Our university's robotics laboratory teaches control on machines that students first model and then drive. We need a four-axis SCARA robot arm with a turning tool spindle, two a year, built by our own workshop.

1. The tool works all round the arm, from 250 to 630 mm out from its main axis. It has at least 130 mm of vertical travel, and the tool holder's tip gets down to 120 mm above the table.
2. The arm carries 3 kg. At the tool it presses down with 600 N continuously and 1,500 N briefly, pulls up with 600 N, and briefly withstands 175 N sideways.
3. Speeds: 180°/s at the first joint, 270°/s at the second, 250 mm/s vertically. The tool turns endlessly at 720°/s with 1.5 N m, 4 N m at peak.
4. Students compare their models with the real motion, so the two arm joints need to be free of play and easy to push by hand with the power off.
5. Tool position in the plane is read to 0.1 mm at full reach. Our speed monitor needs a second, separate signal from each arm joint.
6. The tool must not drop when power fails. Running into any end of travel at full speed must not damage the arm.
7. The table has six holes for M10 bolts on a 132 mm circle, round a 100 mm cable hole. Four cables come up through it, one for each axis, each with a power plug and a feedback plug.
8. Amplifiers, controls and stop circuit stand in our cabinet: 200 V three-phase, 1.5 kW continuous, with 48, 24 and 5 V.
9. The spindle takes our 10 mm keyed chucks, thread 3/8-24 UNF.
10. Height stays below 1,100 mm for the guard, and mass below 110 kg for the hoist.
11. The room is dry and at about 25 °C, with dust from light drilling.
12. We are a general machine shop with one machinist and one technician. We can't pay for moulds or casting patterns, and we don't cut gears.

The designer's answer:

**Design decisions**

1. **Links that still work at the edge of the ring.** Links of 368 and 342 mm reach 710 mm. At 630 mm the elbow is still bent by 55°, so the tool can move in and out freely. Links that only just reached 630 mm would be straight there and lose that motion. Folded to 145°, the spindle axis comes within 215 mm of the shoulder axis, inside the 250 mm asked. The spindle housing (radius 69) then clears the shoulder collar (radius 139) by 7 mm, and this sets the elbow's range.

2. **What the tool loads do to the joints.** 175 N sideways makes 175 × 0.710 = 124 N m at the shoulder and 175 × 0.342 = 60 N m at the elbow. Pressing with 1,500 N tilts the shoulder bearing with 1,065 N m and the elbow bearing with 513 N m. Both axes are vertical, so gravity doesn't load their motors and they need no brakes.

3. **Joints that students can model.** A 50:1 reducer would need a motor of only 130/50 = 2.6 N m, but it multiplies the rotor's inertia by 2,500 and adds friction. A belt from the base would take the elbow motor's mass off link 1, but its stretch acts as a spring in the joint. Both joints therefore have outer-rotor motors at 1:1. The shoulder's air gap is 208 mm across and 140 long, so 130 N m asks for 130/(0.104 m × 0.0915 m²) = 14 kPa of shear. The elbow's is 120 × 63, and 30 N m asks for 21 kPa. The price is mass.

4. **One bearing for all the tilt.** A preloaded crossed roller bearing at each motor's open end takes every load: 180 × 240 × 25 and 110 × 135 × 12 mm. Sixteen screws hold each clamp ring. At the shoulder's inner ring, M6 at 3.5 N m press with 16 × 3.5/(0.2 × 0.006) = 47 kN, while tilt and thrust lift with about 4 × 1,065/0.168 + 1,500 = 27 kN. At the elbow's, M4 at 1.8 N m give 36 kN against 22.

5. **A full turn, and still a stop.** A fixed lug and block would take their own width out of the 360°. A loose ring on the shoulder housing gives that width back. The lug drags it along until a polyurethane pad meets a steel block, at ±181°. Two bumpers on the spindle housing stop the elbow at ±145°.

6. **Lift only the tool.** Raising the whole arm on a column would lift both links and the elbow motor. A slide at the wrist lifts about 1.4 kg. A ball screw of 5 mm lead drives a carriage on two 12 mm shafts. The screw stands 34 mm from the spindle, so 1,500 N tilts the carriage with 51 N m. Plain bushings of the usual 30 mm would each see 6 × 25.5/(0.012 × 0.030²) = 14 MPa, and 14/0.66 = 21 with a friction of 0.1, just over their 20. These are 40 mm long and see 8 MPa, or 8/0.745 = 11 with friction. They grow upwards, where the 30 mm post under the upper buffer leaves them room, so they cost no travel.

7. **A spindle motor that stays put.** On the carriage it would add 1.3 kg of field and armature. Under the slide, it turns the nuts of a ball spline, and the 13 mm shaft slides through them. Two nuts end to end take the side load's 47 N m at full stroke.

8. **Links from stock.** Both links are 120 × 80 × 6 mm tube in 6061-T6, with milled pieces plugged into their ends. At the cable hatch in link 1, 819 N m gives about 24 MPa with the arm straight. With the elbow at 90°, the same push twists link 1 with 513 N m, and the open hatch is to be tested for that.

9. **Cables through the joints.** The bundle climbs both hollow motors. If the shoulder's 240 mm straight took all 180°, it would twist by 375° on half a metre, and the leads are made for 450°. Loose coils in the collars take part of the turn. Eight keyed sockets in the foot meet the cabinet's plugs.

10. **Sensing at the joint.** Each arm joint has a reflective disc of 3,200 lines, read at 32 counts a line by two opposed heads. Their mean cancels the disc's sideways shift, and the second head also feeds the speed monitor.

**What each axis needs and has**

- Shoulder: 124 N m; 130 rated, 200 peak.
- Elbow: 60 N m; 30 rated, 60 peak. It holds 88 N sideways continuously, and 175 N only briefly.
- Slide: 600 N; the 1.27 N m servo gives 2π × 1.27 × 0.9/0.005 = 1,436 N at the nut. The screw's offset presses the bushings' four ends on their shafts with 4 × 0.017/0.0267 = 2.55 times the nut's force; with 30 mm bushings it would be 3.4 times. At a friction of 0.1, 1,436 × 0.745 = 1,070 N remain at the tool. The next smaller servo, of 0.64 N m, would leave only 724 × 0.745 = 540 N. 1,500 N at the tool takes 1.33/0.745 = 1.8 N m. A 2 N m coupling would be near its limit there, so this one bears 3. The servo could press harder, so the amplifier's torque limit is set to 1,500 N with a force gauge under the chuck. 250 mm/s is 3,000 rpm.
- Spindle: 1.5 and 4 N m from a frameless 48 V motor, without gears.

**Making two a year**

- Turned from bar or tube, then drilled, some also milled: motor housings, hubs, caps, clamp rings, spindle housing and cover. Each motor hub has one bore for rotor ring, C-ring and bearing.
- Turned, broached and ground in C45: the rotor hub.
- Sawn from stock, then milled where they fit: link tubes and slide bracket.
- Milled from 6061: collars, slide plates, carriage, stop ring.
- Laser-cut: base disc, connector plate, switch plate, disc retainers, and the slide's cover of 1 mm sheet, which is then folded at a radius of 3 mm.
- Bought: frameless motor kits, bearings, bushings made to length, screw and spline with machined ends, servo with brake, encoders, switches, chuck.

**Assembly and service**

1. Bond the stators to their housings and the rotor rings into their hubs. Lower each hub over shim foils in a screw press, because the magnets pull hard. Clamp the bearing, then draw the foils.
2. Fit signal board, disc and cap. One screw hole in the cap stands 5° off, so it goes on one way only.
3. Wire the sockets below the foot, raise the connector plate, then add stop ring and base disc.
4. Screw link 1 to the shoulder, then add the elbow motor and link 2.
5. Build the slide on the bench, push its dowels into the bracket and screw it on. Clamp the guide shafts last, so that they aren't strained. The sheet cover goes on when the leads are in.
6. Lift the robot by three eye bolts in the shoulder collar, with link 2 strapped back. Keep it in the sling until it is bolted down, because the stretched arm tips it easily.
7. For new brushes, take off the chuck, the spindle cover and the rotor. Unplug the motor's lead and undo the nut on its receptacle, both behind the slide's sheet cover, which comes off on four screws. Field and brushes then come out on four screws.

**Check against the brief**

1. Work space: met. 215 to 710 mm all round, 150 mm of working travel, jaws down to 103 mm.
2. Loads:
   - 3 kg: met by the slide. With its own 1.4 kg that weighs 43 N, of the 1,070 it can lift.
   - 600 N both ways: met by estimate, with the friction to be tested and the bushings' wear, at 4 MPa and 250 mm/s, to be worked out. With a friction of 0.1 in the bushings, to pull up 600 N and lift 4.4 kg as well takes (600 + 43)/0.745 × 0.005/(2π × 0.9) = 0.76 N m. The servo has 400 W at 3,000 rpm, or 400/314 = 1.27 N m. That is enough up to a friction of (1 − 0.745 × 0.76/1.27)/2.55 = 0.22.
   - 1,500 N: met by estimate at bushings and coupling, the rest to be tested. With that friction the moving bushings see 11 MPa of their 20, and the coupling 1.8 N m of its 3. A tight place is link 1's shoulder end, where each lower M6 screw carries about 877/(2 × 0.063) = 7 kN; screw and countersunk wall must be calculated before release.
   - 175 N: just met by estimate. It takes 59.9 of the elbow's 60 N m, with nothing left for acceleration, so the maker must confirm that peak or lengthen the motor's core. At full stroke the spline shaft bends by about 4 mm; with the slide up, by 0.3 mm. Precise work belongs at the top of the stroke.
3. Speeds: slide met; the direct drives are to be tested at speed, and the spindle for its torque.
4. Play and friction: no gears and preloaded bearings, so no play. Push force to be tested, since seals and magnets add some drag, and so do the resistors that the stop circuit lays across the windings when the power is off. Their drag must be calculated first; the cabinet may need a contact that lifts them once the arm stands.
5. Position: resolution met, since one count is 0.044 mm from the shoulder and 0.021 mm from the elbow. Errors of the discs and bending of the arm are to be tested. Second signal met.
6. Power failure: met by the slide's brake, with 1.27 N m against 0.03 from 4.4 kg on the screw. End stops to be tested; the elbow's bumper is estimated to use 6 of its 7 mm. The shoulder's pad is sized for the arm's 52 J, but a motor still driving adds 200 × 0.025/0.099 = 51 J, so it needs a longer pad or a torque cut.
7. Table and cables: met, with six M10 threads on 132 mm and eight sockets in a 100 mm well.
8. Supply: not yet shown. Rated output is 719 W, the slide's friction and lifted weight take another 0.76 × 314 − 150 = 89 W, and the two large windings lose about 330 W: 1,138 of the 1,500 W. The losses of servo, spindle motor and amplifiers are still to be added.
9. Chuck thread: met.
10. Height: met, 965 mm to the slide motor's top and about 1,000 over its leads. Mass: estimated at 99 kg, to be weighed.
11. Dust: met at the arm joints, which are sealed, and at the slide. Its screw and guide shafts would stand open at the front, so a removable sheet cover closes it. The cover reaches 123 mm beyond the spindle axis inside, because the encoder's moving lead swings out to about 117 when the carriage is down. The spline's nuts are sealed at their ends, but its shaft comes out below them and needs wiping after drilling. With the cover the arm sweeps 836 mm from its main axis, and the guard must stand outside that. The windings' heat in a room at 25 °C is to be tested.
12. Workshop: met, with no moulds, patterns or gears.

design.py (build123d, millimetres) builds the pieces and their assembly, and ends with product, the parts list, where each made piece names the folder of its shop programs. Its other words: bodies: what moves as one, the first standing still; joins: how the copies of a body hold; joints: a tree, each at 0 in the pose drawn; stops: copies that meet at the end of a range; couples: gears, screws, belts and cables; followers: pushed along until they touch; cables: drawn only; order: each copy with the way it comes from, and how far; show: about six seconds of the product at work; stands: false if it is held, hung or bolted down; mounted: what a wall, door or bench holds; pushed: stays until it is moved on; yearly: how many are made in a year; spec: the ratings, loads, sizes and flows of such a product; drives: what moves each axis; tools: tool points with their payload; unit: two parts of one bought reducer or screw. Part 1 of 4:

FILE: design.py
"""NYU a four-axis direct-drive SCARA with a chuck on its spindle."""

import math
from types import SimpleNamespace as Sizes

from build123d import *


# ---------------------------------------------------------------- axes and pose
LINK_1 = 368  # shoulder axis to elbow axis
LINK_2 = 342  # elbow axis to spindle axis
AHEAD, SHOULDER_ANGLE, ELBOW_ANGLE = 270, -45, 0
SHOULDER_SWING, ELBOW_SWING = 180, 145
SCREW_LEAD = 5

# ---------------------------------------------------------------- threads and fits
PITCH = {3: 0.5, 4: 0.7, 5: 0.8, 6: 1, 8: 1.25, 10: 1.5}
TAP_DRILL = {3: 2.5, 4: 3.3, 5: 4.2, 6: 5, 8: 6.8, 10: 8.5}
CLEARANCE = {3: 3.4, 4: 4.5, 5: 5.5, 6: 6.6, 8: 9, 10: 11}
COUNTERBORE = {3: 6, 4: 8, 5: 9.5, 6: 11}
CAP_HEAD = {3: (5.5, 2.5), 4: (7, 3), 5: (8.5, 4), 6: (10, 5), 8: (13, 6)}  # ISO 4762: head, key
SUNK_HEAD = {4: (8.96, 2.5), 5: (11.2, 3), 6: (13.44, 4), 8: (17.92, 5)}  # ISO 10642: head, key
THREAD_DEPTH = {3: 8, 4: 12, 5: 13, 6: 14, 8: 15, 10: 20}
PILOT_PLAY, BOND_GAP, CLAMP_GAP, BEARING_PRESS = 0.05, 0.1, 0.5, 0.01
SLIDE_IN_PLAY, SKIM, CLIP_PLAY, SEAT_PLAY = 0.1, 0.5, 0.15, 0.02
LEAD_IN, EDGE = 0.5, 1
DOWEL_D, DOWEL_LENGTH, DOWEL_DEPTH, DOWEL_PRESS, DOWEL_SLIP = 6, 12, 7, 5.97, 6.1
ODD_HOLE = 5  # one hole of a keyed circle stands so many degrees off, so that its pieces go together one way only

# ---------------------------------------------------------------- direct-drive motors
# The clamp rings bear on the bearing alone, and their screws are locked. The shoulder's take 3.5 N m and press with 47 kN a ring, where the
# slide's peak of 1500 N lifts with 28 at the inner and 19 at the outer; the elbow's take 1.8 and 1.2 N m, for 36 and 24 kN against 21 and 16.
# A bearing's bore in the hub is H7, its seat on the housing g6. Shim foils hold the air gap until the bearing is clamped,
# and a screw press lowers the hub against the magnets' pull.
SHOULDER = Sizes(
    name="Shoulder", d=264, length=346, foot_d=276, step_z=84, hub_top=331, plate_z=326,
    hub_bore=230, spigot_d=232, cap_room=None,
    bearing=(180, 240, 25), bearing_z=42, c_ring=(246, 5, 14), shoulder_d=196, shoulder_h=6,
    screw=6, screw_length=20, grip=8.5, cap_pcd=248,
    clamp_screw=6, outer_pcd=258, outer_length=20, outer_grip=9, notch_d=232, inner_pcd=168, inner_length=30, inner_ring_h=18,
    stand_d=156, stand_pilot=110, neck_d=118, column_d=110, lead_z=86,
    core=(102, 242), yoke_d=134, pole_w=11, coil_end=14, shoe_h=3,
    gap_d=208, magnet_t=2.5, rotor=(98, 246), rotor_d=228, seat_top=142,
    output=(8, 190), band_dog=180, band_worm=5, index=263)
ELBOW = Sizes(
    name="Elbow", d=160, length=158, foot_d=160, step_z=39, hub_top=130, plate_z=143,
    hub_bore=130, spigot_d=132, cap_room=120,
    bearing=(110, 135, 12), bearing_z=12, c_ring=(139, 4, 7), shoulder_d=118, shoulder_h=4,
    screw=5, screw_length=16, grip=5.5, cap_pcd=146,
    clamp_screw=4, outer_pcd=146, outer_length=20, notch_d=132, inner_pcd=102, inner_length=20, inner_ring_h=11,
    stand_d=84, stand_pilot=50, neck_d=78, column_d=72, lead_z=40,
    core=(48, 111), yoke_d=80, pole_w=7, coil_end=6, shoe_h=1.5,
    gap_d=120, magnet_t=3, rotor=(46, 113), rotor_d=135, seat_top=113,
    output=(6, 70), band_dog=-37, band_worm=44, index=315)
MOTOR_SCREWS, SCREW_START, CLAMP_SCREWS = 8, 22.5, 16
MOTOR_BORE, PILOT_D, PILOT_H, SPIGOT_H = 36, 50, 2.5, 5
COLLAR_SEAT_D, RIM_DROP = 230, 0.5  # round this seat the shoulder cap's rim and its screws stay clear of collar and tube
HUB_GAP, BEARING_PROUD, LIP_H, LABYRINTH, SEAM_W = 3, 2, 5, 2, 1.1
# Eight coils in series to a phase, of 42 turns in the shoulder and 68 in the elbow. A magnet covers the share of its pitch that cogs least
POLES, MAGNETS, MAGNET_SHARE, AIR_GAP = 24, 28, 5 / 6, 0.5
SLOT_MOUTH, SLOT_LINER, COIL_GAP, JOINING_RING = 2.5, 0.5, 0.9, (6, 8)
LEAD_HOLE_D, LEAD_ANGLE = 12, 60  # potted round the winding's lead
MOTOR_EARTH_R, MOTOR_EARTH_ANGLE, MOTOR_EARTH_THREAD = 50, 90, 8  # on the elbow's housing

# A fixed tube lines each motor's bore up through its cap, and a V-ring closes the gap
LINER_BORE, LINER_H, LINER_SEAT, LINER_FLANGE, CAP_BORE = 33, 56, 10, (42, 2), 37
V_RING_D, V_RING_H, V_RING_BODY, V_RING_GRIP, V_RING_PRESS = 44, 7, 4, 1.1, 0.3

# Both motors have the same encoder. The mean of its two opposed heads is blind to the disc's shift when the bearing tilts.
# The spacers set their gap, and the retainer's screws take 0.2 N m
BOSS_D, BOSS_H, DISC_BORE, DISC_D, DISC_T, SLITS, SLIT_ETCH = 62, 2, 52, 104, 2, 48, 0.1
INDEX_PIN, INDEX_PIN_R, INDEX_PIN_DEPTH, INDEX_PRESS, INDEX_NOTCH, INDEX_R = (2, 6), 28.5, 4.5, 1.98, (2.05, 30), 38  # the pin clocks the disc's index
RETAINER_T, RETAINER_PCD, RETAINER_SCREWS = 2, 44, 3
COLUMN_TOP_D, COLUMN_STEP, COLUMN_DROP, SPACER_H = 72, 266, 20, 4
BOARD_D, BOARD_BORE, BOARD_T, BOARD_PCD, BOARD_SCREWS, BOARD_HOLE = 110, 48, 1.6, 60, 4, 3.2
PLUG_ANGLE, PLUG_R, PLUG_SIZE, PLUG_LEAD_Z = 120, 44, (6, 19, 4.4), 2.5
HEAD_ANGLES, HEAD_R, HEAD_SIZE, HEAD_GAP = (180, 0), 44, (14, 18), 1  # the first head reads the index too

# ---------------------------------------------------------------- base
# The four axis cables come up through a hole of WELL_D in the table. The robot is lifted by three M10 eye bolts in the shoulder collar's rim,
# with link 2 folded and strapped to link 1: the sling's three legs then stand round its centre of gravity. It comes down over two
# guide studs, and stays in the sling until the table's bolts are tight.
BASE_D, BASE_T = 320, 8
EAR_W, EAR_END, EAR_R = 44, 170, 4  # under the home switch
BASE_PCD, BASE_SCREWS, BASE_START, TABLE_START = 132, 6, 15, 45  # six M10 come up through the table
WELL_D, WELL_H, CABLE_ROOM_D, CABLE_ROOM_H = 100, 12, 82, 97
PANEL_D, PANEL_T, PANEL_PCD, PANEL_SCREWS, PANEL_START = 99, 3, 90, 4, 75
SOCKET_PCD, SOCKET_START, SOCKET_PLAY = 62, 7.5, 0.3
SOCKET_D, SOCKET_FLATS, SOCKET_MOUTH, SOCKET_FLANGE, SOCKET_NOSE, SOCKET_BACK, SOCKET_NUT = 15, 13.5, 12, 18, 7, 13, (17, 2.5)  # push-pull, size 2
# Each axis cable ends in a power plug and a feedback plug. Of each socket: its place on the circle, its ways, and the keys that take only its own plug
POWER_SOCKETS = {"shoulder": Sizes(place=3, ways=7, keys=(0,)), "elbow": Sizes(place=7, ways=7, keys=(0, 90)),
                 "slide": Sizes(place=0, ways=7, keys=(0, 30)), "spindle": Sizes(place=6, ways=2, keys=(0, 60))}
FEEDBACK_SOCKETS = {"shoulder": Sizes(place=4, ways=19, keys=(0, 45)), "elbow": Sizes(place=1, ways=19, keys=(0, 120)),
                    "slide": Sizes(place=2, ways=19, keys=(0, 145)), "spindle": Sizes(place=5, ways=19, keys=(0, 155))}
# By a socket's ways: the diameter of its pins, and each circle of them with its count
SOCKET_PINS = {2: (2, [(5, 2)]), 7: (1.3, [(7, 6), (0, 1)]), 19: (0.7, [(8, 12), (4, 6), (0, 1)])}
GROMMET_R, GROMMET_HOLE, TAG_T, TAG_L, TAG_BARREL = 14, 7, 0.8, 13, 3
GROOVE_ANGLE, GROOVE_W, GROOVE_DEPTH, GROOVE_SPAN = 120, 3, 4, (50, 163)  # under the disc; it grips the home switch's lead, and the table closes it

# The shoulder's trailing stop. A lug under the outer clamp ring meets the tooth of a greased ring that turns on the housing, and takes it along
# until a pad in its pocket meets a block on the base disc, one degree past either end of the range. The pad takes the arm's 52 J at full
# speed in 25 mm, or 14 degrees, with 4.6 kN, and has room to swell. Angles are halves of a width, but for the pad's
STOP_RING_D, STOP_RING_H, STOP_PLAY, STOP_ROOM = 240, 17, 0.2, 1
STOP_R, STOP_SWING, STOP_POCKET, STOP_CORNER, STOP_TIP = 99, 10, (34, 14), 4.5, 4
STOP_PAD, PAD_ANGLE, STOP_BLOCK_ANGLE, TOOTH_ANGLE, LUG_ANGLE = (25, 12), 52, 14, 5, 4
SKIRT_BORE, SKIRT_TOP = 270, 19

# ---------------------------------------------------------------- home switches
BAND_Z, BAND_W, BAND_T, WORM_H, WORM_L, WORM_W = 13, 12.7, 0.7, 11, 22, 15
DOG_W, DOG_H, DOG_OUT, DOG_FLOOR, DOG_SLIT = 12, 18, 17, 2, (15.5, 1.5)  # so the band's worm passes the switch at three times its range
SWITCH_SIZE, SWITCH_HOLES, SWITCH_GAP, SWITCH_STUB, SWITCH_PLUG_L = (10, 28, 18), 18, 1, 6, 18  # the play of its screws sets the gap
SWITCH_SINK = 3
COVER_X, COVER_W, COVER_T = (200, 277), 116, 6
COVER_HOLES = [(x, y) for x in (210, 246) for y in (-44, 44)]

# ---------------------------------------------------------------- links
TUBE_W, TUBE_H, TUBE_WALL, TUBE_R = 120, 80, 6, 2
MOUTH_W, MOUTH_H, MOUTH_DEPTH = TUBE_W - 2 * (TUBE_WALL - SKIM), TUBE_H - 2 * (TUBE_WALL - SKIM), 36  # milled to fit the tongues
TONGUE_W, TONGUE_H, TONGUE_R = MOUTH_W - SLIDE_IN_PLAY, MOUTH_H - SLIDE_IN_PLAY, 6.5
SIDE_SCREW_SPAN, SIDE_THREAD = 46, 17
FLOOR_T = 14
BIG_COLLAR = Sizes(d=278, bore=216, face=125, tongue=35, screw_x=142, output=SHOULDER.output, duct=None)
SMALL_COLLAR = Sizes(d=164, bore=126, face=80, tongue=32, screw_x=95, output=ELBOW.output, duct=MOTOR_BORE)
EARTH_R, EARTH_ANGLE, EARTH_SPOT = 52, 35, (12, 0.5)  # on the floor of each elbow collar, on a spot face that is masked from the paint
# The elbow motor's own leads end in plugs on the lower collar's floor: length, width and height, and the side they lie on
ELBOW_POWER, ELBOW_SIGNAL = Sizes(size=(22, 12, 18), side=1), Sizes(size=(18, 10, 16), side=-1)
ELBOW_PLUG_Y, ELBOW_PLUG_L, PLUG_FOOT_Y, PLUG_FOOT_W, PLUG_FOOT_T = 50, 13, 39, 10, 3
NECK_R = 12
EYE_PCD, EYE_ANGLES, EYE_THREAD, EYE_PLUG_L = 247, (40, 180, -40), 10, 10  # for the eye bolts; white plugs close them flush
HATCH_X, HATCH_W, HATCH_R = (164, 236), 64, 10
OUTLET_AT, OUTLET_D = (228, -32), 20  # the slide motor's leads leave link 2 behind the bracket
LINK_1_Z = BASE_T + SHOULDER.length
ELBOW_Z = LINK_1_Z + TUBE_H
LINK_2_Z = ELBOW_Z + ELBOW.length

# ---------------------------------------------------------------- slide; x counts from the elbow axis
BRACKET_X, BRACKET_DEPTH, BRACKET_WALL, BRACKET_RELIEF = 278, 65, 10, 0.5
# A sheet cover closes the slide's open front. The spindle encoder's moving lead swings out to about x = 459 in it when the carriage is down
HOOD_X, HOOD_T, HOOD_SPOTS, HOOD_THREAD = (332, 466), 1, [(337, 60), (337, 245)], 7
HOOD_HALF = (TUBE_W + SLIDE_IN_PLAY) / 2 + HOOD_T
SLIDE_Z, SLIDE_H = 433, 305
BLOCK_L, BLOCK_SCREW_X = 32, 263
BLOCK_BOLT, BLOCK_THREAD, BLOCK_BOLT_Y, BLOCK_BOLT_Z, DUCT_Y, DUCT_D = 8, 18, 19, 23, -34, 22
PLATE_T, PLATE_END, PLATE_SCREWS_X = 25, 391, (299, 326)
PLATE_X, PLATE_W = BRACKET_X + BRACKET_WALL, TUBE_W - 2 * BRACKET_WALL - SLIDE_IN_PLAY
PLATE_DOWEL_Y, PLATE_THREAD = 28, 12
TOP_Z = SLIDE_Z + SLIDE_H
SCREW_X, SCREW_D, SPLINE_D, GUIDE_D, GUIDE_Y = 308, 12, 13, 12, 34
GUIDE_SEAT, GUIDE_THREAD, GUIDE_SINK = 10, 12, 9
GUIDE_NECK_D, GUIDE_RELIEF = 10, 0.2  # the top plate rests on the necks' shoulders until its dowels lift it, and is clamped then
CLAMP_X, CLAMP_SINK, CLAMP_END, SLIT_W = 365, 6, 16, 1.5
THRUST, FOOT_BEARING, HUB_BEARING = (8, 22, 7), (8, 22, 7), (35, 47, 7)  # 708, 608 and 6807
THRUST_SEAT, THRUST_WAY, COLLAR_D, STUB_D = 2 * THRUST[2] - BEARING_PROUD, 18, 11, 6
FOOT_SEAT, FOOT_RELIEF, FOOT_PRESS = FOOT_BEARING[2] + 1, 2, 0.005  # the bearing floats in its seat, on a k5 journal
CAP_D, CAP_H, CAP_PCD = 36, 7, 28
CARRIAGE_Z, CARRIAGE_X, CARRIAGE_W = 613, (290, 364), 98
CORNER_X, CORNER_Y, CORNER_R = 324, -25, 7  # the cables and the limit switches stand in this corner
# Lined plain bushings, a third longer than the LM12 size, bear the screw's offset thrust: with friction, 4 MPa at their ends at 600 N and
# 11 MPa at 1500 N. They reach BUSH_FOOT below the carriage's middle, and the rest above it
BUSH, BUSH_FOOT, BUSH_SPAN, BUSH_LAND, CLIP_POCKET = (12, 21, 40), 15, 20.4, 20.2, 27
NUT_D, NUT_L, NUT_FLANGE, NUT_PCD, NUT_ANGLES = 22, 35, (30, 42, 8), 32, (60, 120, 240, 300)
BUFFER_AT, BUFFER_D, BUFFER_H, BUFFER_STUD, BUFFER_THREAD, POST_H = (304, 34), 25, 20, (6, 10), 12, 30
CARRIAGE_TOP = CARRIAGE_Z + PLATE_T
STROKE_UP = TOP_Z - PLATE_T - CARRIAGE_TOP - POST_H - BUFFER_H
STROKE_DOWN = CARRIAGE_Z - BUFFER_H - SLIDE_Z - PLATE_T
LIMIT_LEAD, LIMIT_THREAD = 3, 6.5  # a limit switch trips so far before its buffer, and leaves a working stroke of 150
LIMIT_LEVELS = (CARRIAGE_TOP + STROKE_UP - LIMIT_LEAD, CARRIAGE_Z - STROKE_DOWN + LIMIT_LEAD)
LIMIT_Y = CORNER_Y - SWITCH_GAP - SWITCH_SIZE[0] / 2
HEADROOM_D, HEADROOM_H = 42, 12  # under the top plate, for the spindle encoder when the buffer is squeezed
ENCODER_D, ENCODER_H, ENCODER_MOUNT_H, ENCODER_SINK, ENCODER_ANGLE, ENCODER_LEAD_Z = 38, 28, 17, 10, -45, 6
ENCODER_HUB_H, JOURNAL_THREAD = 21, 11
# The encoder's moving loop begins at a clip, which aims it between the rotor hub and the guide shaft
P_CLIP_AT, P_CLIP_ANGLE, P_CLIP = (321, 11), 12, Sizes(d=4, offset=8, t=1.2, w=8, screw=3)
MOUNT_H, MOUNT_D, MOUNT_FLANGE, MOUNT_FLANGE_T, MOUNT_CORNER = 56, 66, 70, 10, 4
MOUNT_BORE, MOUNT_FLOOR, MOUNT_PCD, MOUNT_ANGLES = 56, 6, 46, (60, 120, 240, 300)
WINDOW_W, WINDOW_H, WINDOW_R = 22, 30, 5  # reaches the coupling's screws
COUPLING_D, COUPLING_L, COUPLING_Z = 32, 30, 14
# The servo's face is IEC 60072 FF75, with a shaft of 11 x 23.
SERVO = Sizes(w=64, corner=16, flange_t=7, body=118, length=171, pilot=60, pcd=75, screw=5, shaft=11, shaft_l=23, power_z=106, encoder_z=151,
              flute_d=10, lug_d=16, lug_pcd=64, lug_h=6)
SERVO_Z = TOP_Z + MOUNT_H
TIE_Z, PLUG_TIE_Z, TIE_W, TIE_T = 820, 925, 4.8, 1.2
LEAD_PLUG_D, SIGNAL_PLUG_D, LEAD_PLUG_L, LEAD_SOCKET_L, LEAD_JOINT_Z = 14, 12, 45, 40, 919  # two sizes, so that they can't be crossed
POWER_DROP, ENCODER_DROP, POWER_TIED = (337, -35), (300, -38), (335, -39)

# ---------------------------------------------------------------- spindle; heights count from the bottom plate's underside, the chuck's from the floor
DRUM_D, DRUM_NECK_D, DRUM_H, DRUM_STEP = 138, 128, 59, 19
DRUM_WALL, DRUM_ROOM_D, DRUM_PCD, DRUM_SINK, DRUM_WAY, BEARING_LIP = 11, 110, 84, 5.5, 42, 4
LID_T, LID_SPIGOT_H, LID_PCD, LID_SCREWS, LID_SINK, LID_BORE, SPRING_H, SPRING_WAVES = 8, 3, 127, 6, 4.5, 38, 1.5, 4
FIELD_D, FIELD_BORE, FIELD_Z, FIELD_H, COMMUTATOR_D, BRUSH_H = 116, 92, -23, 22, 70, 6
FIELD_PCD, FIELD_START, FIELD_SINK, COMMUTATOR_TOP, BRUSH_LEAD_IN = 104, 30, 3.5, -12, 3  # field and brushes come out on four screws
ROTOR_SEAT_D, ROTOR_FLANGE_D, ROTOR_FLANGE_Z, ROTOR_FLANGE_T, ROTOR_PCD, ROTOR_WEB = 40, 60, -26, 6, 50, 6
ROTOR_NECK_D, ROTOR_NECK_TOP, ROTOR_WAY = 34, 24, 36  # the hub reaches up into the bottom plate
ROTOR_COLLAR_D, ROTOR_TOP = 30, 35  # and its bright end stands above it
SPLINE_NUT_D, SPLINE_NUT_L, SPLINE_NUT_Z, SPLINE_NUTS, BALL_R, KEY = 24, 36, -51.5, 2, 1.2, (3, 15)  # two nuts end to end bear the side load's 47 N m
NUT_CLIP = (25.2, 1.2)  # DIN 472 for a bore of 24
DRUM_LEAD, DRUM_LEAD_D = (-29, -42), 12  # the receptacle passes on its lead
RECEPTACLE, RECEPTACLE_H, RECEPTACLE_WEB, RECEPTACLE_HOLE = (8, 1), 3, 3, 8.2  # M8x1
# The elbow's stops meet the shoulder collar 7 mm before the housing would; one takes link 2's 19 J at full speed in 6 mm, with 8 kN
BUMPER_D, BUMPER_H, BUMPER_STUD, BUMPER_THREAD = 16, 13, (4, 6), 7.5
BUMPER_R, BUMPER_Z, BUMPER_ANGLE = 62.9, -9, 101
LID_Z = LID_T - DRUM_H
LOWER_BEARING_Z = LID_Z + LID_SPIGOT_H - HUB_BEARING[2]
CHUCK_Z, CHUCK_D, SLEEVE_H, NOSE_D, NOSE_H, CHUCK_BODY_H, CHUCK_H = 304, 42, 33, 31, 48, 56, 71
TOOL_THREAD, TOOL_PITCH, TOOL_THREAD_L = 9.525, 1.058, 13  # 3/8-24 UNF
FLATS, FLATS_L, FLATS_Z = 11, 8, 3  # hold the shaft while a tool is tightened to 15 N m

# ---------------------------------------------------------------- harness
# Each lead's diameter, and its place in the bundle: how far from the middle, and at what angle from the top
LEADS = {"slide": (6, 0, 0), "second earth": (2.5, 7, 32), "first earth": (2.5, 7, 66), "elbow": (6, 7, 120), "spindle": (5, 7, 178),
         "spindle encoder": (4, 7, 232), "slide encoder": (5, 7, 282), "upper limit": (3, 7, 323), "lower limit": (3, 7, 358),
         "elbow encoder": (4, 10.5, 305), "elbow switch": (3, 10.5, 15)}
BOARD_LEAD_D, BOARD_LEAD_R, PIGTAIL_R = 4, 14.5, 8
RELIEF_L, RELIEF_SQUEEZE, RELIEF_X, RELIEF_Z = 12, 0.4, 80, CABLE_ROOM_H + 2
RIM_CLIP_X, RIM_CLIP = 117, Sizes(d=25, offset=22, t=1.5, w=12, screw=4)  # holds the bundle on the shoulder collar's rim
BUNDLE_TIES = (136, 154)

UP = (Align.CENTER, Align.CENTER, Align.MIN)
DOWN = (Align.CENTER, Align.CENTER, Align.MAX)
FLIP = Rot(180, 0, 0)


# ================================================================ helpers
def polar(r, angle):
    return r * math.cos(math.radians(angle)), r * math.sin(math.radians(angle))


def bolt_circle(pcd, count, start=0, centre=(0, 0)):
    return at_angles(pcd, [start + 360 * k / count for k in range(count)], centre)


def at_angles(pcd, angles, centre=(0, 0)):
    return [(centre[0] + x, centre[1] + y) for x, y in (polar(pcd / 2, a) for a in angles)]


def motor_circle(pcd):
    return bolt_circle(pcd, MOTOR_SCREWS, SCREW_START)


def clamp_circle(pcd):
    return bolt_circle(pcd, CLAMP_SCREWS, 180 / CLAMP_SCREWS)


def keyed_circle(pcd, count, start=0):
    return at_angles(pcd, [start + 360 * k / count + ODD_HOLE * (k == count - 1) for k in range(count)])


def cap_circle(m):
    return keyed_circle(m.cap_pcd, MOTOR_SCREWS, SCREW_START)


BOARD_SPOTS, BASE_SPOTS = keyed_circle(BOARD_PCD, BOARD_SCREWS), keyed_circle(BASE_PCD, BASE_SCREWS, BASE_START)


def facing(way, points):
    """Places whose z looks out of a face along way."""
    return [Location(Plane(p, z_dir=way)) for p in points]


def on_top(z, spots):
    return [Pos(x, y, z) for x, y in spots]


def beneath(z, spots):
    return [Pos(x, y, z) * FLIP for x, y in spots]


def on_sides(half_width, spots):
    """Places at each (x, z) on both side faces."""
    return [place for side in (1, -1) for place in facing((0, side, 0), [(x, side * half_width, z) for x, z in spots])]


def broken(profile):
    """A closed (r, z) profile, with a chamfer at each corner that is given as (r, z, chamfer)."""
    points = []
    for k, (r, z, *size) in enumerate(profile):
        for other in (profile[k - 1], profile[(k + 1) % len(profile)]) if size else ():
            share = size[0] / math.dist((r, z), other[:2])
            points.append((r + (other[0] - r) * share, z + (other[1] - z) * share))
        points += [] if size else [(r, z)]
    return points


def section(profile):
    """The half section of a round piece."""
    with BuildSketch(Plane.XZ) as half:
        with BuildLine():
            Polyline(broken(profile), close=True)
        make_face()
    return half.sketch


def ring(bore, d, z0, z1):
    return section([(bore / 2, z0), (d / 2, z0), (d / 2, z1), (bore / 2, z1)])


def sector(r0, r1, start, end):
    """A piece of a ring, between two angles."""
    with BuildSketch() as piece:
        with BuildLine():
            for r in (r0, r1):
                CenterArc((0, 0), r, start, end - start)
            for angle in (start, end):
                Line(polar(r0, angle), polar(r1, angle))
        make_face()
    return piece.sketch


def corners_at(sketch, r):
    """The vertices of a sketch that lie at a radius, and off the x axis."""
    return sketch.vertices().filter_by(lambda v: abs(math.hypot(v.X, v.Y) - r) < 0.01 and abs(v.Y) > 0.01)


def drill(places, d, depth, point=False):
    with Locations(*places):
        Cylinder(d / 2, depth, align=DOWN, mode=Mode.SUBTRACT)
    if point:
        with Locations(*[p * Pos(0, 0, -depth) for p in places]):
            Cone(0, d / 2, 0.3 * d, align=DOWN, mode=Mode.SUBTRACT)


def countersink(places, d):
    with Locations(*places):
        Cone(0, d / 2, d / 2, align=DOWN, mode=Mode.SUBTRACT)


def tap(places, size, depth=None):
    """Blind threads, drilled three pitches deeper."""
    depth = depth or THREAD_DEPTH[size]
    drill(places, TAP_DRILL[size], depth + 3 * PITCH[size], point=True)
    drill(places, size, depth)


def counterbore(places, size, sink, through):
    drill(places, CLEARANCE[size], through)
    drill(places, COUNTERBORE[size], sink)


def sunk_hole(places, size, through):
    drill(places, CLEARANCE[size], through)
    countersink(places, SUNK_HEAD[size][0])


def seat(places, d, depth):
    """A bore that fits, with its lead-in."""
    drill(places, d, depth)
    with Locations(*places):
        Cone(d / 2, d / 2 + LEAD_IN, LEAD_IN, align=DOWN, mode=Mode.SUBTRACT)


def dowel_hole(places):
    drill(places, DOWEL_PRESS, DOWEL_DEPTH + 1)
    drill(places, DOWEL_D - 0.2, DOWEL_DEPTH + 2, point=True)
    countersink(places, DOWEL_PRESS + 2 * LEAD_IN)


# ================================================================ direct-drive motors
def bearing_top(m):
    return m.bearing_z + m.bearing[2]


def hub_foot(m):
    return m.bearing_z + BEARING_PROUD


def pitch_d(m):
    return (m.bearing[0] + m.bearing[1]) / 2


def column_top(m):
    return m.plate_z - COLUMN_DROP


def disc_z(m):
    return m.plate_z - BOSS_H - DISC_T


def inner_thread(m):
    return m.inner_length - m.inner_ring_h + 1.5 * PITCH[m.clamp_screw]


def index_spot(m):
    return beneath(m.plate_z - BOSS_H, [polar(INDEX_PIN_R, m.index)])


def dowel_spot(output):
    return [(-output[1] / 2, 0)]


MOTOR_EARTH = on_top(bearing_top(ELBOW) + ELBOW.shoulder_h, [polar(MOTOR_EARTH_R, MOTOR_EARTH_ANGLE)])
LUG_DOWEL = [(-SHOULDER.outer_pcd / 2, 0)]  # over the stop lug; it takes the stop's torque into the hub


def housing_profile(m):
    pilot, step = (m.stand_pilot - PILOT_PLAY) / 2, m.bearing_z + CLAMP_GAP
    stand, column, collar_top = (m.stand_d - PILOT_PLAY) / 2, (m.column_d - BOND_GAP) / 2, bearing_top(m) + m.shoulder_h
    race = (m.bearing[0] - SEAT_PLAY) / 2
    outside = [(pilot, -PILOT_H, LEAD_IN), (pilot, 0), (stand, 0, LEAD_IN), (stand, step), (race, step, LEAD_IN),
               (race, bearing_top(m)), (m.shoulder_d / 2, bearing_top(m)), (m.shoulder_d / 2, collar_top, LEAD_IN),
               (m.neck_d / 2, collar_top), (m.neck_d / 2, m.core[0]), (column, m.core[0])]
    if m is ELBOW:
        return outside + [(column, column_top(m), EDGE), (MOTOR_BORE / 2, column_top(m), EDGE), (MOTOR_BORE / 2, -PILOT_H, EDGE)]
    return outside + [(column, COLUMN_STEP, EDGE), (COLUMN_TOP_D / 2, COLUMN_STEP), (COLUMN_TOP_D / 2, column_top(m), EDGE),
                      (MOTOR_BORE / 2, column_top(m), EDGE), (MOTOR_BORE / 2, CABLE_ROOM_H, EDGE), (CABLE_ROOM_D / 2, CABLE_ROOM_H),
                      (CABLE_ROOM_D / 2, WELL_H, LEAD_IN), (WELL_D / 2, WELL_H), (WELL_D / 2, -PILOT_H, LEAD_IN)]


def lead_hole(m):
    return (*polar(m.neck_d / 2, LEAD_ANGLE), m.lead_z), (*polar(1, LEAD_ANGLE), 0)


def motor_housing(m):
    """The fixed, hollow column that carries bearing, stator and signal board."""
    mouth, way = lead_hole(m)
    with BuildPart() as housing:
        revolve(section(housing_profile(m)), Axis.Z)
        tap(beneath(m.bearing_z + CLAMP_GAP, clamp_circle(m.inner_pcd)), m.clamp_screw, inner_thread(m))
        tap(on_top(column_top(m), BOARD_SPOTS), 3)
        drill(facing(way, [mouth]), LEAD_HOLE_D, m.neck_d / 2)
        if m is SHOULDER:
            tap(beneath(0, BASE_SPOTS), 8)
            tap(beneath(0, bolt_circle(BASE_PCD, BASE_SCREWS, TABLE_START)), 10)
            tap(beneath(WELL_H, bolt_circle(PANEL_PCD, PANEL_SCREWS, PANEL_START)), 4)
        else:
            tap(beneath(0, motor_circle(m.output[1])), m.output[0])
            dowel_hole(beneath(0, [(m.output[1] / 2, 0)]))
            tap(MOTOR_EARTH, 4, MOTOR_EARTH_THREAD)
    return housing.part


def hub_profile(m):
    r, bore, groove, width = m.d / 2, m.bearing[1] / 2, m.c_ring[0] / 2, m.c_ring[1]
    if m is SHOULDER:
        outside = [(m.foot_d / 2, hub_foot(m), LEAD_IN), (m.foot_d / 2, m.step_z, 2 * EDGE), (r, m.step_z)]
    else:
        outside = [(r, hub_foot(m), LEAD_IN), (r, m.step_z), (r - LEAD_IN, m.step_z), (r - LEAD_IN, m.step_z + SEAM_W), (r, m.step_z + SEAM_W)]
    spigot_z = m.hub_top - SPIGOT_H - EDGE
    return outside + [(r, m.hub_top, LEAD_IN), (m.spigot_d / 2, m.hub_top, LEAD_IN), (m.spigot_d / 2, spigot_z), (m.hub_bore / 2, spigot_z),
                      (m.hub_bore / 2, m.seat_top), (bore, m.seat_top), (bore, bearing_top(m) + width), (groove, bearing_top(m) + width),
                      (groove, bearing_top(m) - CLIP_PLAY), (bore, bearing_top(m) - CLIP_PLAY), (bore, hub_foot(m), LEAD_IN)]


def motor_hub(m):
    """The turning shell; rotor ring, C-ring and bearing go into one bore."""
    with BuildPart() as hub:
        revolve(section(hub_profile(m)), Axis.Z)
        tap(beneath(hub_foot(m), clamp_circle(m.outer_pcd)), m.clamp_screw)
        tap(on_top(m.hub_top, cap_circle(m)), m.screw)
        if m is SHOULDER:
            dowel_hole(beneath(hub_foot(m), LUG_DOWEL))
    return hub.part


def cap_profile(m):
    pilot, spigot, low = (PILOT_D - PILOT_PLAY) / 2, (m.spigot_d - PILOT_PLAY) / 2, m.hub_top - SPIGOT_H
    disc_seat, boss_end = (DISC_BORE - PILOT_PLAY) / 2, disc_z(m) + 0.2
    room = [(m.cap_room / 2, low), (m.cap_room / 2, m.plate_z)] if m.cap_room else []
    rim_z = m.length - RIM_DROP
    rim = [(COLLAR_SEAT_D / 2, m.length), (COLLAR_SEAT_D / 2 + RIM_DROP, rim_z), (m.d / 2, rim_z, LEAD_IN)] if m is SHOULDER else [(m.d / 2, m.length, LEAD_IN)]
    return [(CAP_BORE / 2, m.length + PILOT_H, EDGE), (pilot, m.length + PILOT_H, LEAD_IN), (pilot, m.length), *rim,
            (m.d / 2, m.hub_top, LEAD_IN), (spigot, m.hub_top), (spigot, low, LEAD_IN), *room, (BOSS_D / 2, m.plate_z),
            (BOSS_D / 2, m.plate_z - BOSS_H), (disc_seat, m.plate_z - BOSS_H), (disc_seat, boss_end, 0.3), (CAP_BORE / 2, boss_end, LEAD_IN)]


def motor_cap(m):
    """The hub's end face: the collar bolts on above, the slit disc hangs on the boss below."""
    with BuildPart() as cap:
        revolve(section(cap_profile(m)), Axis.Z)
        counterbore(on_top(m.length, cap_circle(m)), m.screw, m.length - m.hub_top - m.grip, m.length - m.hub_top)
        drill(on_top(m.length, motor_circle(m.output[1])), m.output[0], m.length - m.plate_z)
        dowel_hole(on_top(m.length, dowel_spot(m.output)))
        tap(beneath(disc_z(m) + 0.2, bolt_circle(RETAINER_PCD, RETAINER_SCREWS)), 3)
        drill(index_spot(m), INDEX_PRESS, INDEX_PIN_DEPTH + 1, point=True)
        countersink(index_spot(m), INDEX_PRESS + LEAD_IN)
    return cap.part


def outer_lip_r(m):
    return (pitch_d(m) + LABYRINTH) / 2


LUG_R, TOOTH_R = STOP_RING_D / 2 + STOP_ROOM, SKIRT_BORE / 2 - STOP_ROOM


def outer_ring_profile(m):
    """The shoulder's reaches down round the stop ring."""
    face, lip, notch = hub_foot(m) - CLAMP_GAP, outer_lip_r(m), m.notch_d / 2
    foot = [(notch, SKIRT_TOP), (LUG_R, SKIRT_TOP), (LUG_R, HUB_GAP)] if m is SHOULDER else [(notch, HUB_GAP, LEAD_IN)]
    return [(lip, m.bearing_z - LIP_H), (notch, m.bearing_z - LIP_H), *foot, (m.foot_d / 2, HUB_GAP, LEAD_IN), (m.foot_d / 2, face, LEAD_IN),
            (m.bearing[1] / 2, face, LEAD_IN), (m.bearing[1] / 2, m.bearing_z), (lip, m.bearing_z)]


def lugged_notch():
    """The way of the stop ring's tooth under the shoulder's outer clamp ring, round the lug."""
    with BuildSketch() as notch:
        Circle(SKIRT_BORE / 2)
        add(sector(LUG_R, SKIRT_BORE, 180 - LUG_ANGLE, 180 + LUG_ANGLE), mode=Mode.SUBTRACT)
        fillet(corners_at(notch, SKIRT_BORE / 2), STOP_CORNER)
        fillet(corners_at(notch, LUG_R), STOP_TIP)
    return Pos(0, 0, HUB_GAP) * notch.sketch


def outer_heads(m):
    """Where the outer clamp ring's screws bear."""
    return beneath(hub_foot(m) - m.outer_grip if m is SHOULDER else HUB_GAP, clamp_circle(m.outer_pcd))


OUTER_SINK, LUG_DOWEL_DEPTH = hub_foot(SHOULDER) - SHOULDER.outer_grip - SKIRT_TOP, DOWEL_LENGTH - DOWEL_DEPTH + 1


def outer_clamp_ring(m):
    """Its notched lip pinches the bearing's outer ring against the C-ring."""
    face = hub_foot(m) - CLAMP_GAP
    with BuildPart() as clamp:
        revolve(section(outer_ring_profile(m)), Axis.Z)
        if m is SHOULDER:
            extrude(lugged_notch(), SKIRT_TOP - HUB_GAP, dir=(0, 0, 1), mode=Mode.SUBTRACT)
            counterbore(beneath(SKIRT_TOP, clamp_circle(m.outer_pcd)), m.clamp_screw, OUTER_SINK, face)
            drill(on_top(face, LUG_DOWEL), DOWEL_SLIP, LUG_DOWEL_DEPTH, point=True)
            countersink(on_top(face, LUG_DOWEL), DOWEL_SLIP + 2 * LEAD_IN)
        else:
            sunk_hole(outer_heads(m), m.clamp_screw, face)
    return clamp.part


def inner_heads(m):
    return beneath(m.bearing_z - m.inner_ring_h, clamp_circle(m.inner_pcd))


def inner_ring_profile(m):
    low, lip, notch, notch_z = m.bearing_z - m.inner_ring_h, (pitch_d(m) - LABYRINTH) / 2, m.bearing[0] / 2 + 2, m.bearing_z - m.inner_ring_h / 2
    return [(m.stand_d / 2, low, LEAD_IN), (notch, low, LEAD_IN), (notch, notch_z), (lip, notch_z), (lip, m.bearing_z), (m.stand_d / 2, m.bearing_z, LEAD_IN)]


def inner_clamp_ring(m):
    """Its notched lip holds the bearing's inner ring against the housing's shoulder."""
    with BuildPart() as clamp:
        revolve(section(inner_ring_profile(m)), Axis.Z)
        drill(inner_heads(m), CLEARANCE[m.clamp_screw], m.inner_ring_h)
        if m is ELBOW:
            countersink(inner_heads(m), SUNK_HEAD[m.clamp_screw][0])
    return clamp.part


def make_shoulder_housing():
    return motor_housing(SHOULDER)


def make_elbow_housing():
    return motor_housing(ELBOW)


def make_shoulder_hub():
    return motor_hub(SHOULDER)


def make_elbow_hub():
    return motor_hub(ELBOW)


def make_shoulder_cap():
    return motor_cap(SHOULDER)


def make_elbow_cap():
    return motor_cap(ELBOW)


def make_shoulder_outer_ring():
    return outer_clamp_ring(SHOULDER)


def make_elbow_outer_ring():
    return outer_clamp_ring(ELBOW)


def make_shoulder_inner_ring():
    return inner_clamp_ring(SHOULDER)


def make_elbow_inner_ring():
    return inner_clamp_ring(ELBOW)


def make_roller_bearing(m, inner):
    """One ring of a crossed roller bearing; the rollers are drawn as a band on the inner ring"""
    bore, d, width = m.bearing
    r, half, band, gap = pitch_d(m) / 2, width / 2, width / 4, 0.1
    if inner:
        profile = [(bore / 2, 0, EDGE), (r - 0.5, 0), (r - 0.5, half - band), (r + band - 0.5, half), (r - 0.5, half + band), (r - 0.5, width), (bore / 2, width, EDGE)]
    else:
        profile = [(d / 2, 0, EDGE), (d / 2, width, EDGE), (r + 0.5, width), (r + 0.5, half + band - 1 + gap), (r + band - 0.5 + gap, half), (r + 0.5, half - band + 1 - gap), (r + 0.5, 0)]
    with BuildPart() as race:
        revolve(section(profile), Axis.Z)
    return race.part


def core_height(m):
    return m.core[1] - m.core[0]


def shoe_r(m):
    return m.gap_d / 2 - AIR_GAP - m.shoe_h


def make_stator_core(m):
    """A stack of laminations, whose poles end in shoes."""
    tip = m.gap_d / 2 - AIR_GAP
    with BuildPart() as core:
        with BuildSketch():
            Circle(tip)
            Circle(shoe_r(m), mode=Mode.SUBTRACT)
            with PolarLocations(tip, POLES, 180 / POLES):
                Rectangle(3 * m.shoe_h, SLOT_MOUTH, mode=Mode.SUBTRACT)
            with PolarLocations(shoe_r(m) / 2, POLES):
                Rectangle(shoe_r(m) + 1, m.pole_w)
            Circle(m.yoke_d / 2)
            Circle(m.column_d / 2, mode=Mode.SUBTRACT)
        extrude(amount=core_height(m))
        countersink(beneath(0, [(0, 0)]), m.column_d + 2 * LEAD_IN)
        top = core_height(m)
        revolve(section([(tip - 2 * LEAD_IN, top + LEAD_IN), (tip + LEAD_IN, top + LEAD_IN), (tip + LEAD_IN, top - 2 * LEAD_IN)]), Axis.Z, mode=Mode.SUBTRACT)
    return core.part


def joining_r(m):
    return m.yoke_d / 2 + 3


def make_winding(m):
    """A coil round each pole, which fills its half of the slots, and the ring that joins them."""
    r0, r1, z0, z1 = m.yoke_d / 2 + SLOT_LINER, shoe_r(m) - SLOT_LINER, m.core[0] - m.coil_end, m.core[1] + m.coil_end
    (width, height), middle = JOINING_RING, (r0 + r1) / 2
    with BuildPart() as winding:
        revolve(section([(r0, z0, EDGE), (r1, z0, EDGE), (r1, z1, EDGE), (r0, z1, EDGE)]), Axis.Z)
        with Locations((0, 0, sum(m.core) / 2)):
            with PolarLocations(middle, POLES):
                Box(r1 - r0 + 2, m.pole_w, core_height(m) + 2 * SLOT_LINER, mode=Mode.SUBTRACT)
            with PolarLocations(middle, POLES, 180 / POLES):
                Box(r1 - r0 + 2, COIL_GAP, z1 - z0, mode=Mode.SUBTRACT)
        revolve(ring(2 * joining_r(m), 2 * (joining_r(m) + width), m.lead_z - height / 2, m.lead_z + height / 2), Axis.Z)
    return winding.part


def make_rotor_ring(m):
    """A steel ring that carries the magnets and closes their flux."""
    r, bore = (m.bearing[1] - BOND_GAP) / 2, m.gap_d / 2 + m.magnet_t
    with BuildPart() as rotor:
        revolve(section([(bore, m.rotor[0], EDGE), (r, m.rotor[0]), (r, m.seat_top, LEAD_IN), (bore, m.seat_top)]), Axis.Z)
        if m.rotor[1] > m.seat_top:
            revolve(ring(2 * bore, m.rotor_d, m.seat_top, m.rotor[1]), Axis.Z)
    return rotor.part


def make_rotor_magnet(m):
    """One pole's row of tiles, bonded into the ring; north and south take turns."""
    half = MAGNET_SHARE * 180 / MAGNETS
    with BuildPart() as magnet:
        extrude(sector(m.gap_d / 2, m.gap_d / 2 + m.magnet_t, -half, half), core_height(m), dir=(0, 0, 1))
    return magnet.part


def magnet_places(m):
    return [Rot(0, 0, 360 * k / MAGNETS) * Pos(0, 0, m.core[0]) for k in range(MAGNETS)]


def liner_profile():
    r, bore, (flange, t) = (MOTOR_BORE - BOND_GAP) / 2, LINER_BORE / 2, LINER_FLANGE
    return [(bore, -LINER_SEAT, LEAD_IN), (r, -LINER_SEAT, LEAD_IN), (r, 0), (flange / 2, 0), (flange / 2, t, LEAD_IN), (r, t),
            (r, LINER_H, LEAD_IN), (bore, LINER_H, LEAD_IN)]


LINER_SLOT_TOP = SPACER_H + BOARD_T + PLUG_LEAD_Z


def make_bore_liner():
    """Bonded into the housing's column; its slot straddles the encoder's lead and is sealed round it."""
    with BuildPart() as liner:
        revolve(section(liner_profile()), Axis.Z)
        with BuildSketch(Plane.YZ):
            with Locations((0, LINER_SLOT_TOP - LINER_SEAT)):
                SlotCenterToCenter(2 * LINER_SEAT, BOARD_LEAD_D, rotation=90)
        extrude(amount=LINER_FLANGE[0], mode=Mode.SUBTRACT)
    return liner.part


def make_v_ring():
    """Stretched over the liner; its lip runs on the cap's pilot, which is masked from the paint."""
    bore, r, body = (MOTOR_BORE - BOND_GAP - V_RING_GRIP) / 2, V_RING_D / 2, V_RING_H - V_RING_BODY
    with BuildPart() as seal:
        revolve(section([(bore, V_RING_H), (bore, body - 1), (r - 0.5, -V_RING_PRESS), (r, 0.4), (bore + 2, body - 0.6), (r, body), (r - 1, V_RING_H)]), Axis.Z)
    return seal.part


def make_circlip(bore, d, t, gap):
    """A retaining ring without its lugs"""
    with BuildPart() as clip:
        with BuildSketch():
            Circle(d / 2)
            Circle(bore / 2, mode=Mode.SUBTRACT)
            with Locations((-d / 2, 0)):
                Rectangle(d, gap, mode=Mode.SUBTRACT)
        extrude(amount=t)
    return clip.part


def make_slit_disc():
    """Read by reflection: its slits are etched into the mirror face beneath, and the index lies by the notch. The bore's chamfer clears the
    root of its seat."""
    with BuildPart() as disc:
        revolve(section([(DISC_BORE / 2, 0), (DISC_D / 2, 0), (DISC_D / 2, DISC_T), (DISC_BORE / 2, DISC_T, LEAD_IN)]), Axis.Z)
        Box(INDEX_NOTCH[1], INDEX_NOTCH[0], DISC_T, align=(Align.MIN, Align.CENTER, Align.MIN), mode=Mode.SUBTRACT)
        with PolarLocations(HEAD_R, SLITS):
            Box(8, 1.5, SLIT_ETCH, align=UP, mode=Mode.SUBTRACT)
        with Locations((INDEX_R, 0)):
            Box(2, 1.5, SLIT_ETCH, align=UP, mode=Mode.SUBTRACT)
    return disc.part


def make_disc_retainer():
    with BuildPart() as retainer:
        with BuildSketch():
            Circle(BOSS_D / 2)
            Circle(CAP_BORE / 2, mode=Mode.SUBTRACT)
            with Locations(*bolt_circle(RETAINER_PCD, RETAINER_SCREWS)):
                Circle(CLEARANCE[3] / 2, mode=Mode.SUBTRACT)
        extrude(amount=RETAINER_T)
    return retainer.part


def make_signal_board():
    with BuildPart() as board:
        with BuildSketch():
            Circle(BOARD_D / 2)
            Circle(BOARD_BORE / 2, mode=Mode.SUBTRACT)
            with Locations(*BOARD_SPOTS):
                Circle(BOARD_HOLE / 2, mode=Mode.SUBTRACT)
        extrude(amount=BOARD_T)
    return board.part


def make_read_head():
    """LED, lens and image sensor in one case."""
    height = COLUMN_DROP - SPACER_H - BOARD_T - BOSS_H - DISC_T - HEAD_GAP
    with BuildPart() as head:
        Box(*HEAD_SIZE, height, align=UP)
        drill(on_top(height, [(0, -4), (0, 4)]), 5, 1)
    return head.part


def make_board_plug():
    with BuildPart() as plug:
        Box(*PLUG_SIZE, align=UP)
        with Locations((0, 0, PLUG_SIZE[2])):
            Box(PLUG_SIZE[0] / 2, PLUG_SIZE[1] / 3, 1, align=DOWN, mode=Mode.SUBTRACT)
    return plug.part


def make_spacer():
    with BuildPart() as spacer:
        revolve(ring(BOARD_HOLE, 6, 0, SPACER_H), Axis.Z)
    return spacer.part


# ================================================================ base and home switches
def switch_r(m):
    return m.foot_d / 2 + DOG_OUT + SWITCH_GAP + SWITCH_SIZE[0] / 2


SWITCH_SPOTS = [(0, s * SWITCH_HOLES / 2) for s in (-1, 1)]
BASE_SWITCH_HOLES = [(s * SWITCH_HOLES / 2, switch_r(SHOULDER)) for s in (-1, 1)]
COVER_SWITCH_HOLES = [(LINK_1 - switch_r(ELBOW), s * SWITCH_HOLES / 2) for s in (-1, 1)]


STOP_BLOCK_PLACE = Rot(0, 0, AHEAD)  # the stop ring's tooth looks ahead, and its pocket lies over the block behind
STOP_BLOCK_SPOTS = at_angles(2 * STOP_R, (180 - STOP_BLOCK_ANGLE / 2, 180 + STOP_BLOCK_ANGLE / 2))
STOP_BLOCK_HOLES = [STOP_BLOCK_PLACE * place for place in beneath(0, STOP_BLOCK_SPOTS)]
PAD_PLACES = [Rot(0, 0, 180 + s * (STOP_BLOCK_ANGLE + STOP_SWING + PAD_ANGLE / 2)) * Pos(0, 0, STOP_ROOM) for s in (-1, 1)]


def base_plan():
    with BuildSketch() as plan:
        Circle(BASE_D / 2)
        Rectangle(EAR_W, EAR_END, align=(Align.CENTER, Align.MIN))
        fillet(plan.vertices().sort_by(Axis.Y)[-4:], EAR_R)
    return plan.sketch


def make_base_disc():
    with BuildPart() as disc:
        extrude(base_plan(), BASE_T)
        chamfer(disc.faces().sort_by(Axis.Z)[-1].edges(), EDGE)
        seat(on_top(BASE_T, [(0, 0)]), SHOULDER.stand_pilot, BASE_T)
        sunk_hole(beneath(0, BASE_SPOTS) + STOP_BLOCK_HOLES, 8, BASE_T)
        drill(on_top(BASE_T, bolt_circle(BASE_PCD, BASE_SCREWS, TABLE_START)), CLEARANCE[10], BASE_T)
        drill(on_top(BASE_T, BASE_SWITCH_HOLES), 3, BASE_T)
        with BuildSketch():
            with PolarLocations(sum(GROOVE_SPAN) / 2, 1, GROOVE_ANGLE):
                SlotCenterToCenter(GROOVE_SPAN[1] - GROOVE_SPAN[0], GROOVE_W)
        extrude(amount=GROOVE_DEPTH, mode=Mode.SUBTRACT)
    return disc.part


def stop_pocket():
    half, reach = STOP_POCKET[0] / 2, STOP_BLOCK_ANGLE + STOP_SWING + PAD_ANGLE
    with BuildSketch() as pocket:
        add(sector(STOP_R - half, STOP_R + half, 180 - reach, 180 + reach))
        fillet(pocket.vertices(), STOP_CORNER)
    return pocket.sketch


STOP_BORE, STOP_BLOCK_H = SHOULDER.stand_d - PILOT_PLAY + STOP_PLAY, STOP_POCKET[1] - STOP_ROOM

def make_stop_ring():
    """It lies on the base disc, and the heads of the inner clamp ring's screws keep it down."""
    with BuildPart() as stop:
        with BuildSketch() as plan:
            Circle(STOP_RING_D / 2)
            add(sector(STOP_R, TOOTH_R, -TOOTH_ANGLE, TOOTH_ANGLE))
            fillet(corners_at(plan, STOP_RING_D / 2), STOP_CORNER)
            fillet(corners_at(plan, TOOTH_R), STOP_TIP)
        extrude(amount=STOP_RING_H, dir=(0, 0, 1))
        seat(on_top(STOP_RING_H, [(0, 0)]), STOP_BORE, STOP_RING_H)
        extrude(stop_pocket(), STOP_POCKET[1], dir=(0, 0, 1), mode=Mode.SUBTRACT)
    return stop.part


def make_stop_block():
    half = STOP_POCKET[0] / 2 - STOP_ROOM
    with BuildPart() as block:
        with BuildSketch() as plan:
            add(sector(STOP_R - half, STOP_R + half, 180 - STOP_BLOCK_ANGLE, 180 + STOP_BLOCK_ANGLE))
            fillet(plan.vertices(), EDGE)
        extrude(amount=STOP_BLOCK_H, dir=(0, 0, 1))
        drill(beneath(0, STOP_BLOCK_SPOTS), 8, STOP_BLOCK_H)
    return block.part


def make_stop_pad():
    """A length of strip, laid into the pocket's curve and bonded at its far end."""
    with BuildPart() as pad:
        extrude(sector(STOP_R - STOP_PAD[0] / 2, STOP_R + STOP_PAD[0] / 2, -PAD_ANGLE / 2, PAD_ANGLE / 2), STOP_PAD[1], dir=(0, 0, 1))
    return pad.part


SOCKET_SPOTS = bolt_circle(SOCKET_PCD, len(POWER_SOCKETS) + len(FEEDBACK_SOCKETS), SOCKET_START)
GROMMET_AT = polar(GROMMET_R, GROOVE_ANGLE)
PANEL_HOLES = [(CLEARANCE[4], [(0, 0), *bolt_circle(PANEL_PCD, PANEL_SCREWS, PANEL_START)]), (GROMMET_HOLE, [GROMMET_AT])]


def socket_hole():
    """Its two flats keep the socket from turning."""
    with BuildSketch() as hole:
        Circle((SOCKET_D + SOCKET_PLAY) / 2)
        Rectangle(2 * SOCKET_D, SOCKET_FLATS + SOCKET_PLAY, mode=Mode.INTERSECT)
    return hole.sketch


def make_connector_plate():
    with BuildPart() as plate:
        with BuildSketch():
            Circle(PANEL_D / 2)
            for d, spots in PANEL_HOLES:
                with Locations(*spots):
                    Circle(d / 2, mode=Mode.SUBTRACT)
            with Locations(*SOCKET_SPOTS):
                add(socket_hole(), mode=Mode.SUBTRACT)
        extrude(amount=PANEL_T)
    return plate.part


def make_axis_socket(s):
    """A push-pull socket whose mouth looks down. It goes in from behind, already wired, and its nut lies under the plate."""
    r, mouth, flange, (pin, circles) = SOCKET_D / 2, SOCKET_MOUTH / 2, SOCKET_FLANGE / 2, SOCKET_PINS[s.ways]
    with BuildPart() as socket:
        revolve(section([(0, PANEL_T), (mouth, PANEL_T), (mouth, -SOCKET_NOSE), (r, -SOCKET_NOSE, LEAD_IN), (r, PANEL_T), (flange, PANEL_T), (flange, PANEL_T + 2),
                         (r - 1, PANEL_T + 2), (r - 1, PANEL_T + SOCKET_BACK, EDGE), (0, PANEL_T + SOCKET_BACK)]), Axis.Z)
        with Locations(*on_top(PANEL_T, [(0, side * (SOCKET_FLATS + r) / 2) for side in (-1, 1)])):
            Box(SOCKET_D, r, PANEL_T + SOCKET_NOSE, align=DOWN, mode=Mode.SUBTRACT)
        with Locations(*[Rot(0, 0, angle) * Pos(mouth - 0.3, 0, PANEL_T) for angle in s.keys]):
            Box(1, 1.2, PANEL_T + SOCKET_NOSE - 1, align=DOWN)
        with Locations(*on_top(PANEL_T, [spot for circle in circles for spot in bolt_circle(*circle)])):
            Cylinder(pin / 2, 6, align=DOWN)
    return socket.part


def make_grommet(hole, wall):
    r = hole / 2
    with BuildPart() as grommet:
        revolve(section([(r - 1.5, -1.5), (r + 1.5, -1.5), (r + 1.5, 0), (r, 0), (r, wall), (r + 1.5, wall), (r + 1.5, wall + 1.5), (r - 1.5, wall + 1.5)]), Axis.Z)
    return grommet.part


def make_earth_tag():
    with BuildPart() as tag:
        revolve(ring(4.3, 8, 0, TAG_T), Axis.Z)
        with Locations((3, 0, 0)):
            Box(TAG_L - 3, TAG_BARREL, TAG_T, align=(Align.MIN, Align.CENTER, Align.MIN))
        with Locations((TAG_L, 0, 0)):
            Box(2 * TAG_BARREL, TAG_BARREL, TAG_BARREL, align=(Align.MAX, Align.CENTER, Align.MIN))
    return tag.part


def make_lock_washer():
    with BuildPart() as washer:
        revolve(ring(4.3, 8, 0, TAG_T), Axis.Z)
        with PolarLocations(4, 10):
            Box(1.6, 0.8, TAG_T, align=UP, mode=Mode.SUBTRACT)
    return washer.part


def strap(r, rise):
    """The outline of a band that lies on a cylinder and rises over the dog's floor."""
    x, y = r + rise, DOG_W / 2
    touch = math.degrees(math.atan2(y, x) + math.acos(r / math.hypot(x, y)))
    with BuildSketch() as outline:
        with BuildLine():
            ThreePointArc(polar(r, touch), (-r, 0), polar(r, -touch))
            Polyline(polar(r, -touch), (x, -y), (x, y), polar(r, touch))
        make_face()
    return outline.sketch


def make_band(m):
    """A worm-drive band; it clamps the home dog wherever that is set."""
    r, worm = m.foot_d / 2, Rot(0, 0, m.band_worm - m.band_dog)
    with BuildPart() as band:
        extrude(strap(r + BAND_T, DOG_FLOOR), BAND_W / 2, both=True)
        with BuildSketch(Plane.XZ.rotated((0, 0, m.band_worm - m.band_dog))) as housing:
            with Locations((r - EDGE, 0)):
                Rectangle(WORM_H + EDGE, WORM_W, align=(Align.MIN, Align.CENTER))
            fillet(housing.vertices().group_by(Axis.X)[-1], 5)
        extrude(amount=WORM_L / 2, both=True)
        with Locations(worm * Pos(r + WORM_H / 2, -WORM_L / 2, 0) * Rot(90, 0, 0)):
            Cylinder(4, 7, align=UP)
        extrude(strap(r, DOG_FLOOR), BAND_W, both=True, mode=Mode.SUBTRACT)
    return band.part


def make_home_dog():
    """Hooks over the band and shows the switch a whole steel face."""
    with BuildPart() as dog:
        Box(DOG_H, DOG_W, DOG_OUT, align=UP)
        with Locations((DOG_H / 2, 0, DOG_FLOOR)):
            Box(DOG_SLIT[0], DOG_W, DOG_SLIT[1], align=(Align.MAX, Align.CENTER, Align.MIN), mode=Mode.SUBTRACT)
    return dog.part


def make_home_switch():
    with BuildPart() as switch:
        with BuildSketch():
            RectangleRounded(*SWITCH_SIZE[:2], 1.5)
        extrude(amount=SWITCH_SIZE[2])
        with Locations(Pos(0, SWITCH_SIZE[1] / 2, SWITCH_SIZE[2] / 2) * Rot(-90, 0, 0)):
            Cylinder(4, SWITCH_STUB, align=UP)
        counterbore(on_top(SWITCH_SIZE[2], SWITCH_SPOTS), 3, SWITCH_SINK, SWITCH_SIZE[2])
    return switch.part


def make_switch_plug():
    """An M8 plug with its knurled sleeve."""
    with BuildPart() as plug:
        revolve(section([(0, SWITCH_STUB + 1), (4, SWITCH_STUB + 1), (4, 0), (5, 0), (5, 10, LEAD_IN), (4, 10), (2.5, SWITCH_PLUG_L), (0, SWITCH_PLUG_L)]), Axis.Z)
    return plug.part


def make_switch_plate():
    """Closes half of the hatch in link 1 and carries the elbow's home switch; its end is hollowed for the dog."""
    with BuildPart() as plate:
        with BuildSketch():
            with Locations((sum(COVER_X) / 2, 0)):
                RectangleRounded(COVER_X[1] - COVER_X[0], COVER_W, 4)
            with Locations((LINK_1, 0)):
                Circle(switch_r(ELBOW) - SWITCH_SIZE[0] / 2, mode=Mode.SUBTRACT)
        extrude(amount=COVER_T)
        drill(on_top(COVER_T, COVER_HOLES), CLEARANCE[4], COVER_T)
        drill(on_top(COVER_T, COVER_SWITCH_HOLES), 3, COVER_T)
    return plate.part


# ================================================================ links
def side_spots(*xs):
    return [(x, TUBE_H / 2 + s * SIDE_SCREW_SPAN / 2) for x in xs for s in (-1, 1)]


EARTH_AT, PLUG_FEET = polar(EARTH_R, EARTH_ANGLE), [(0, p.side * PLUG_FOOT_Y) for p in (ELBOW_POWER, ELBOW_SIGNAL)]
RIM_CLIP_AT, EYES = (RIM_CLIP_X, -RIM_CLIP.offset), on_top(TUBE_H, at_angles(EYE_PCD, EYE_ANGLES))
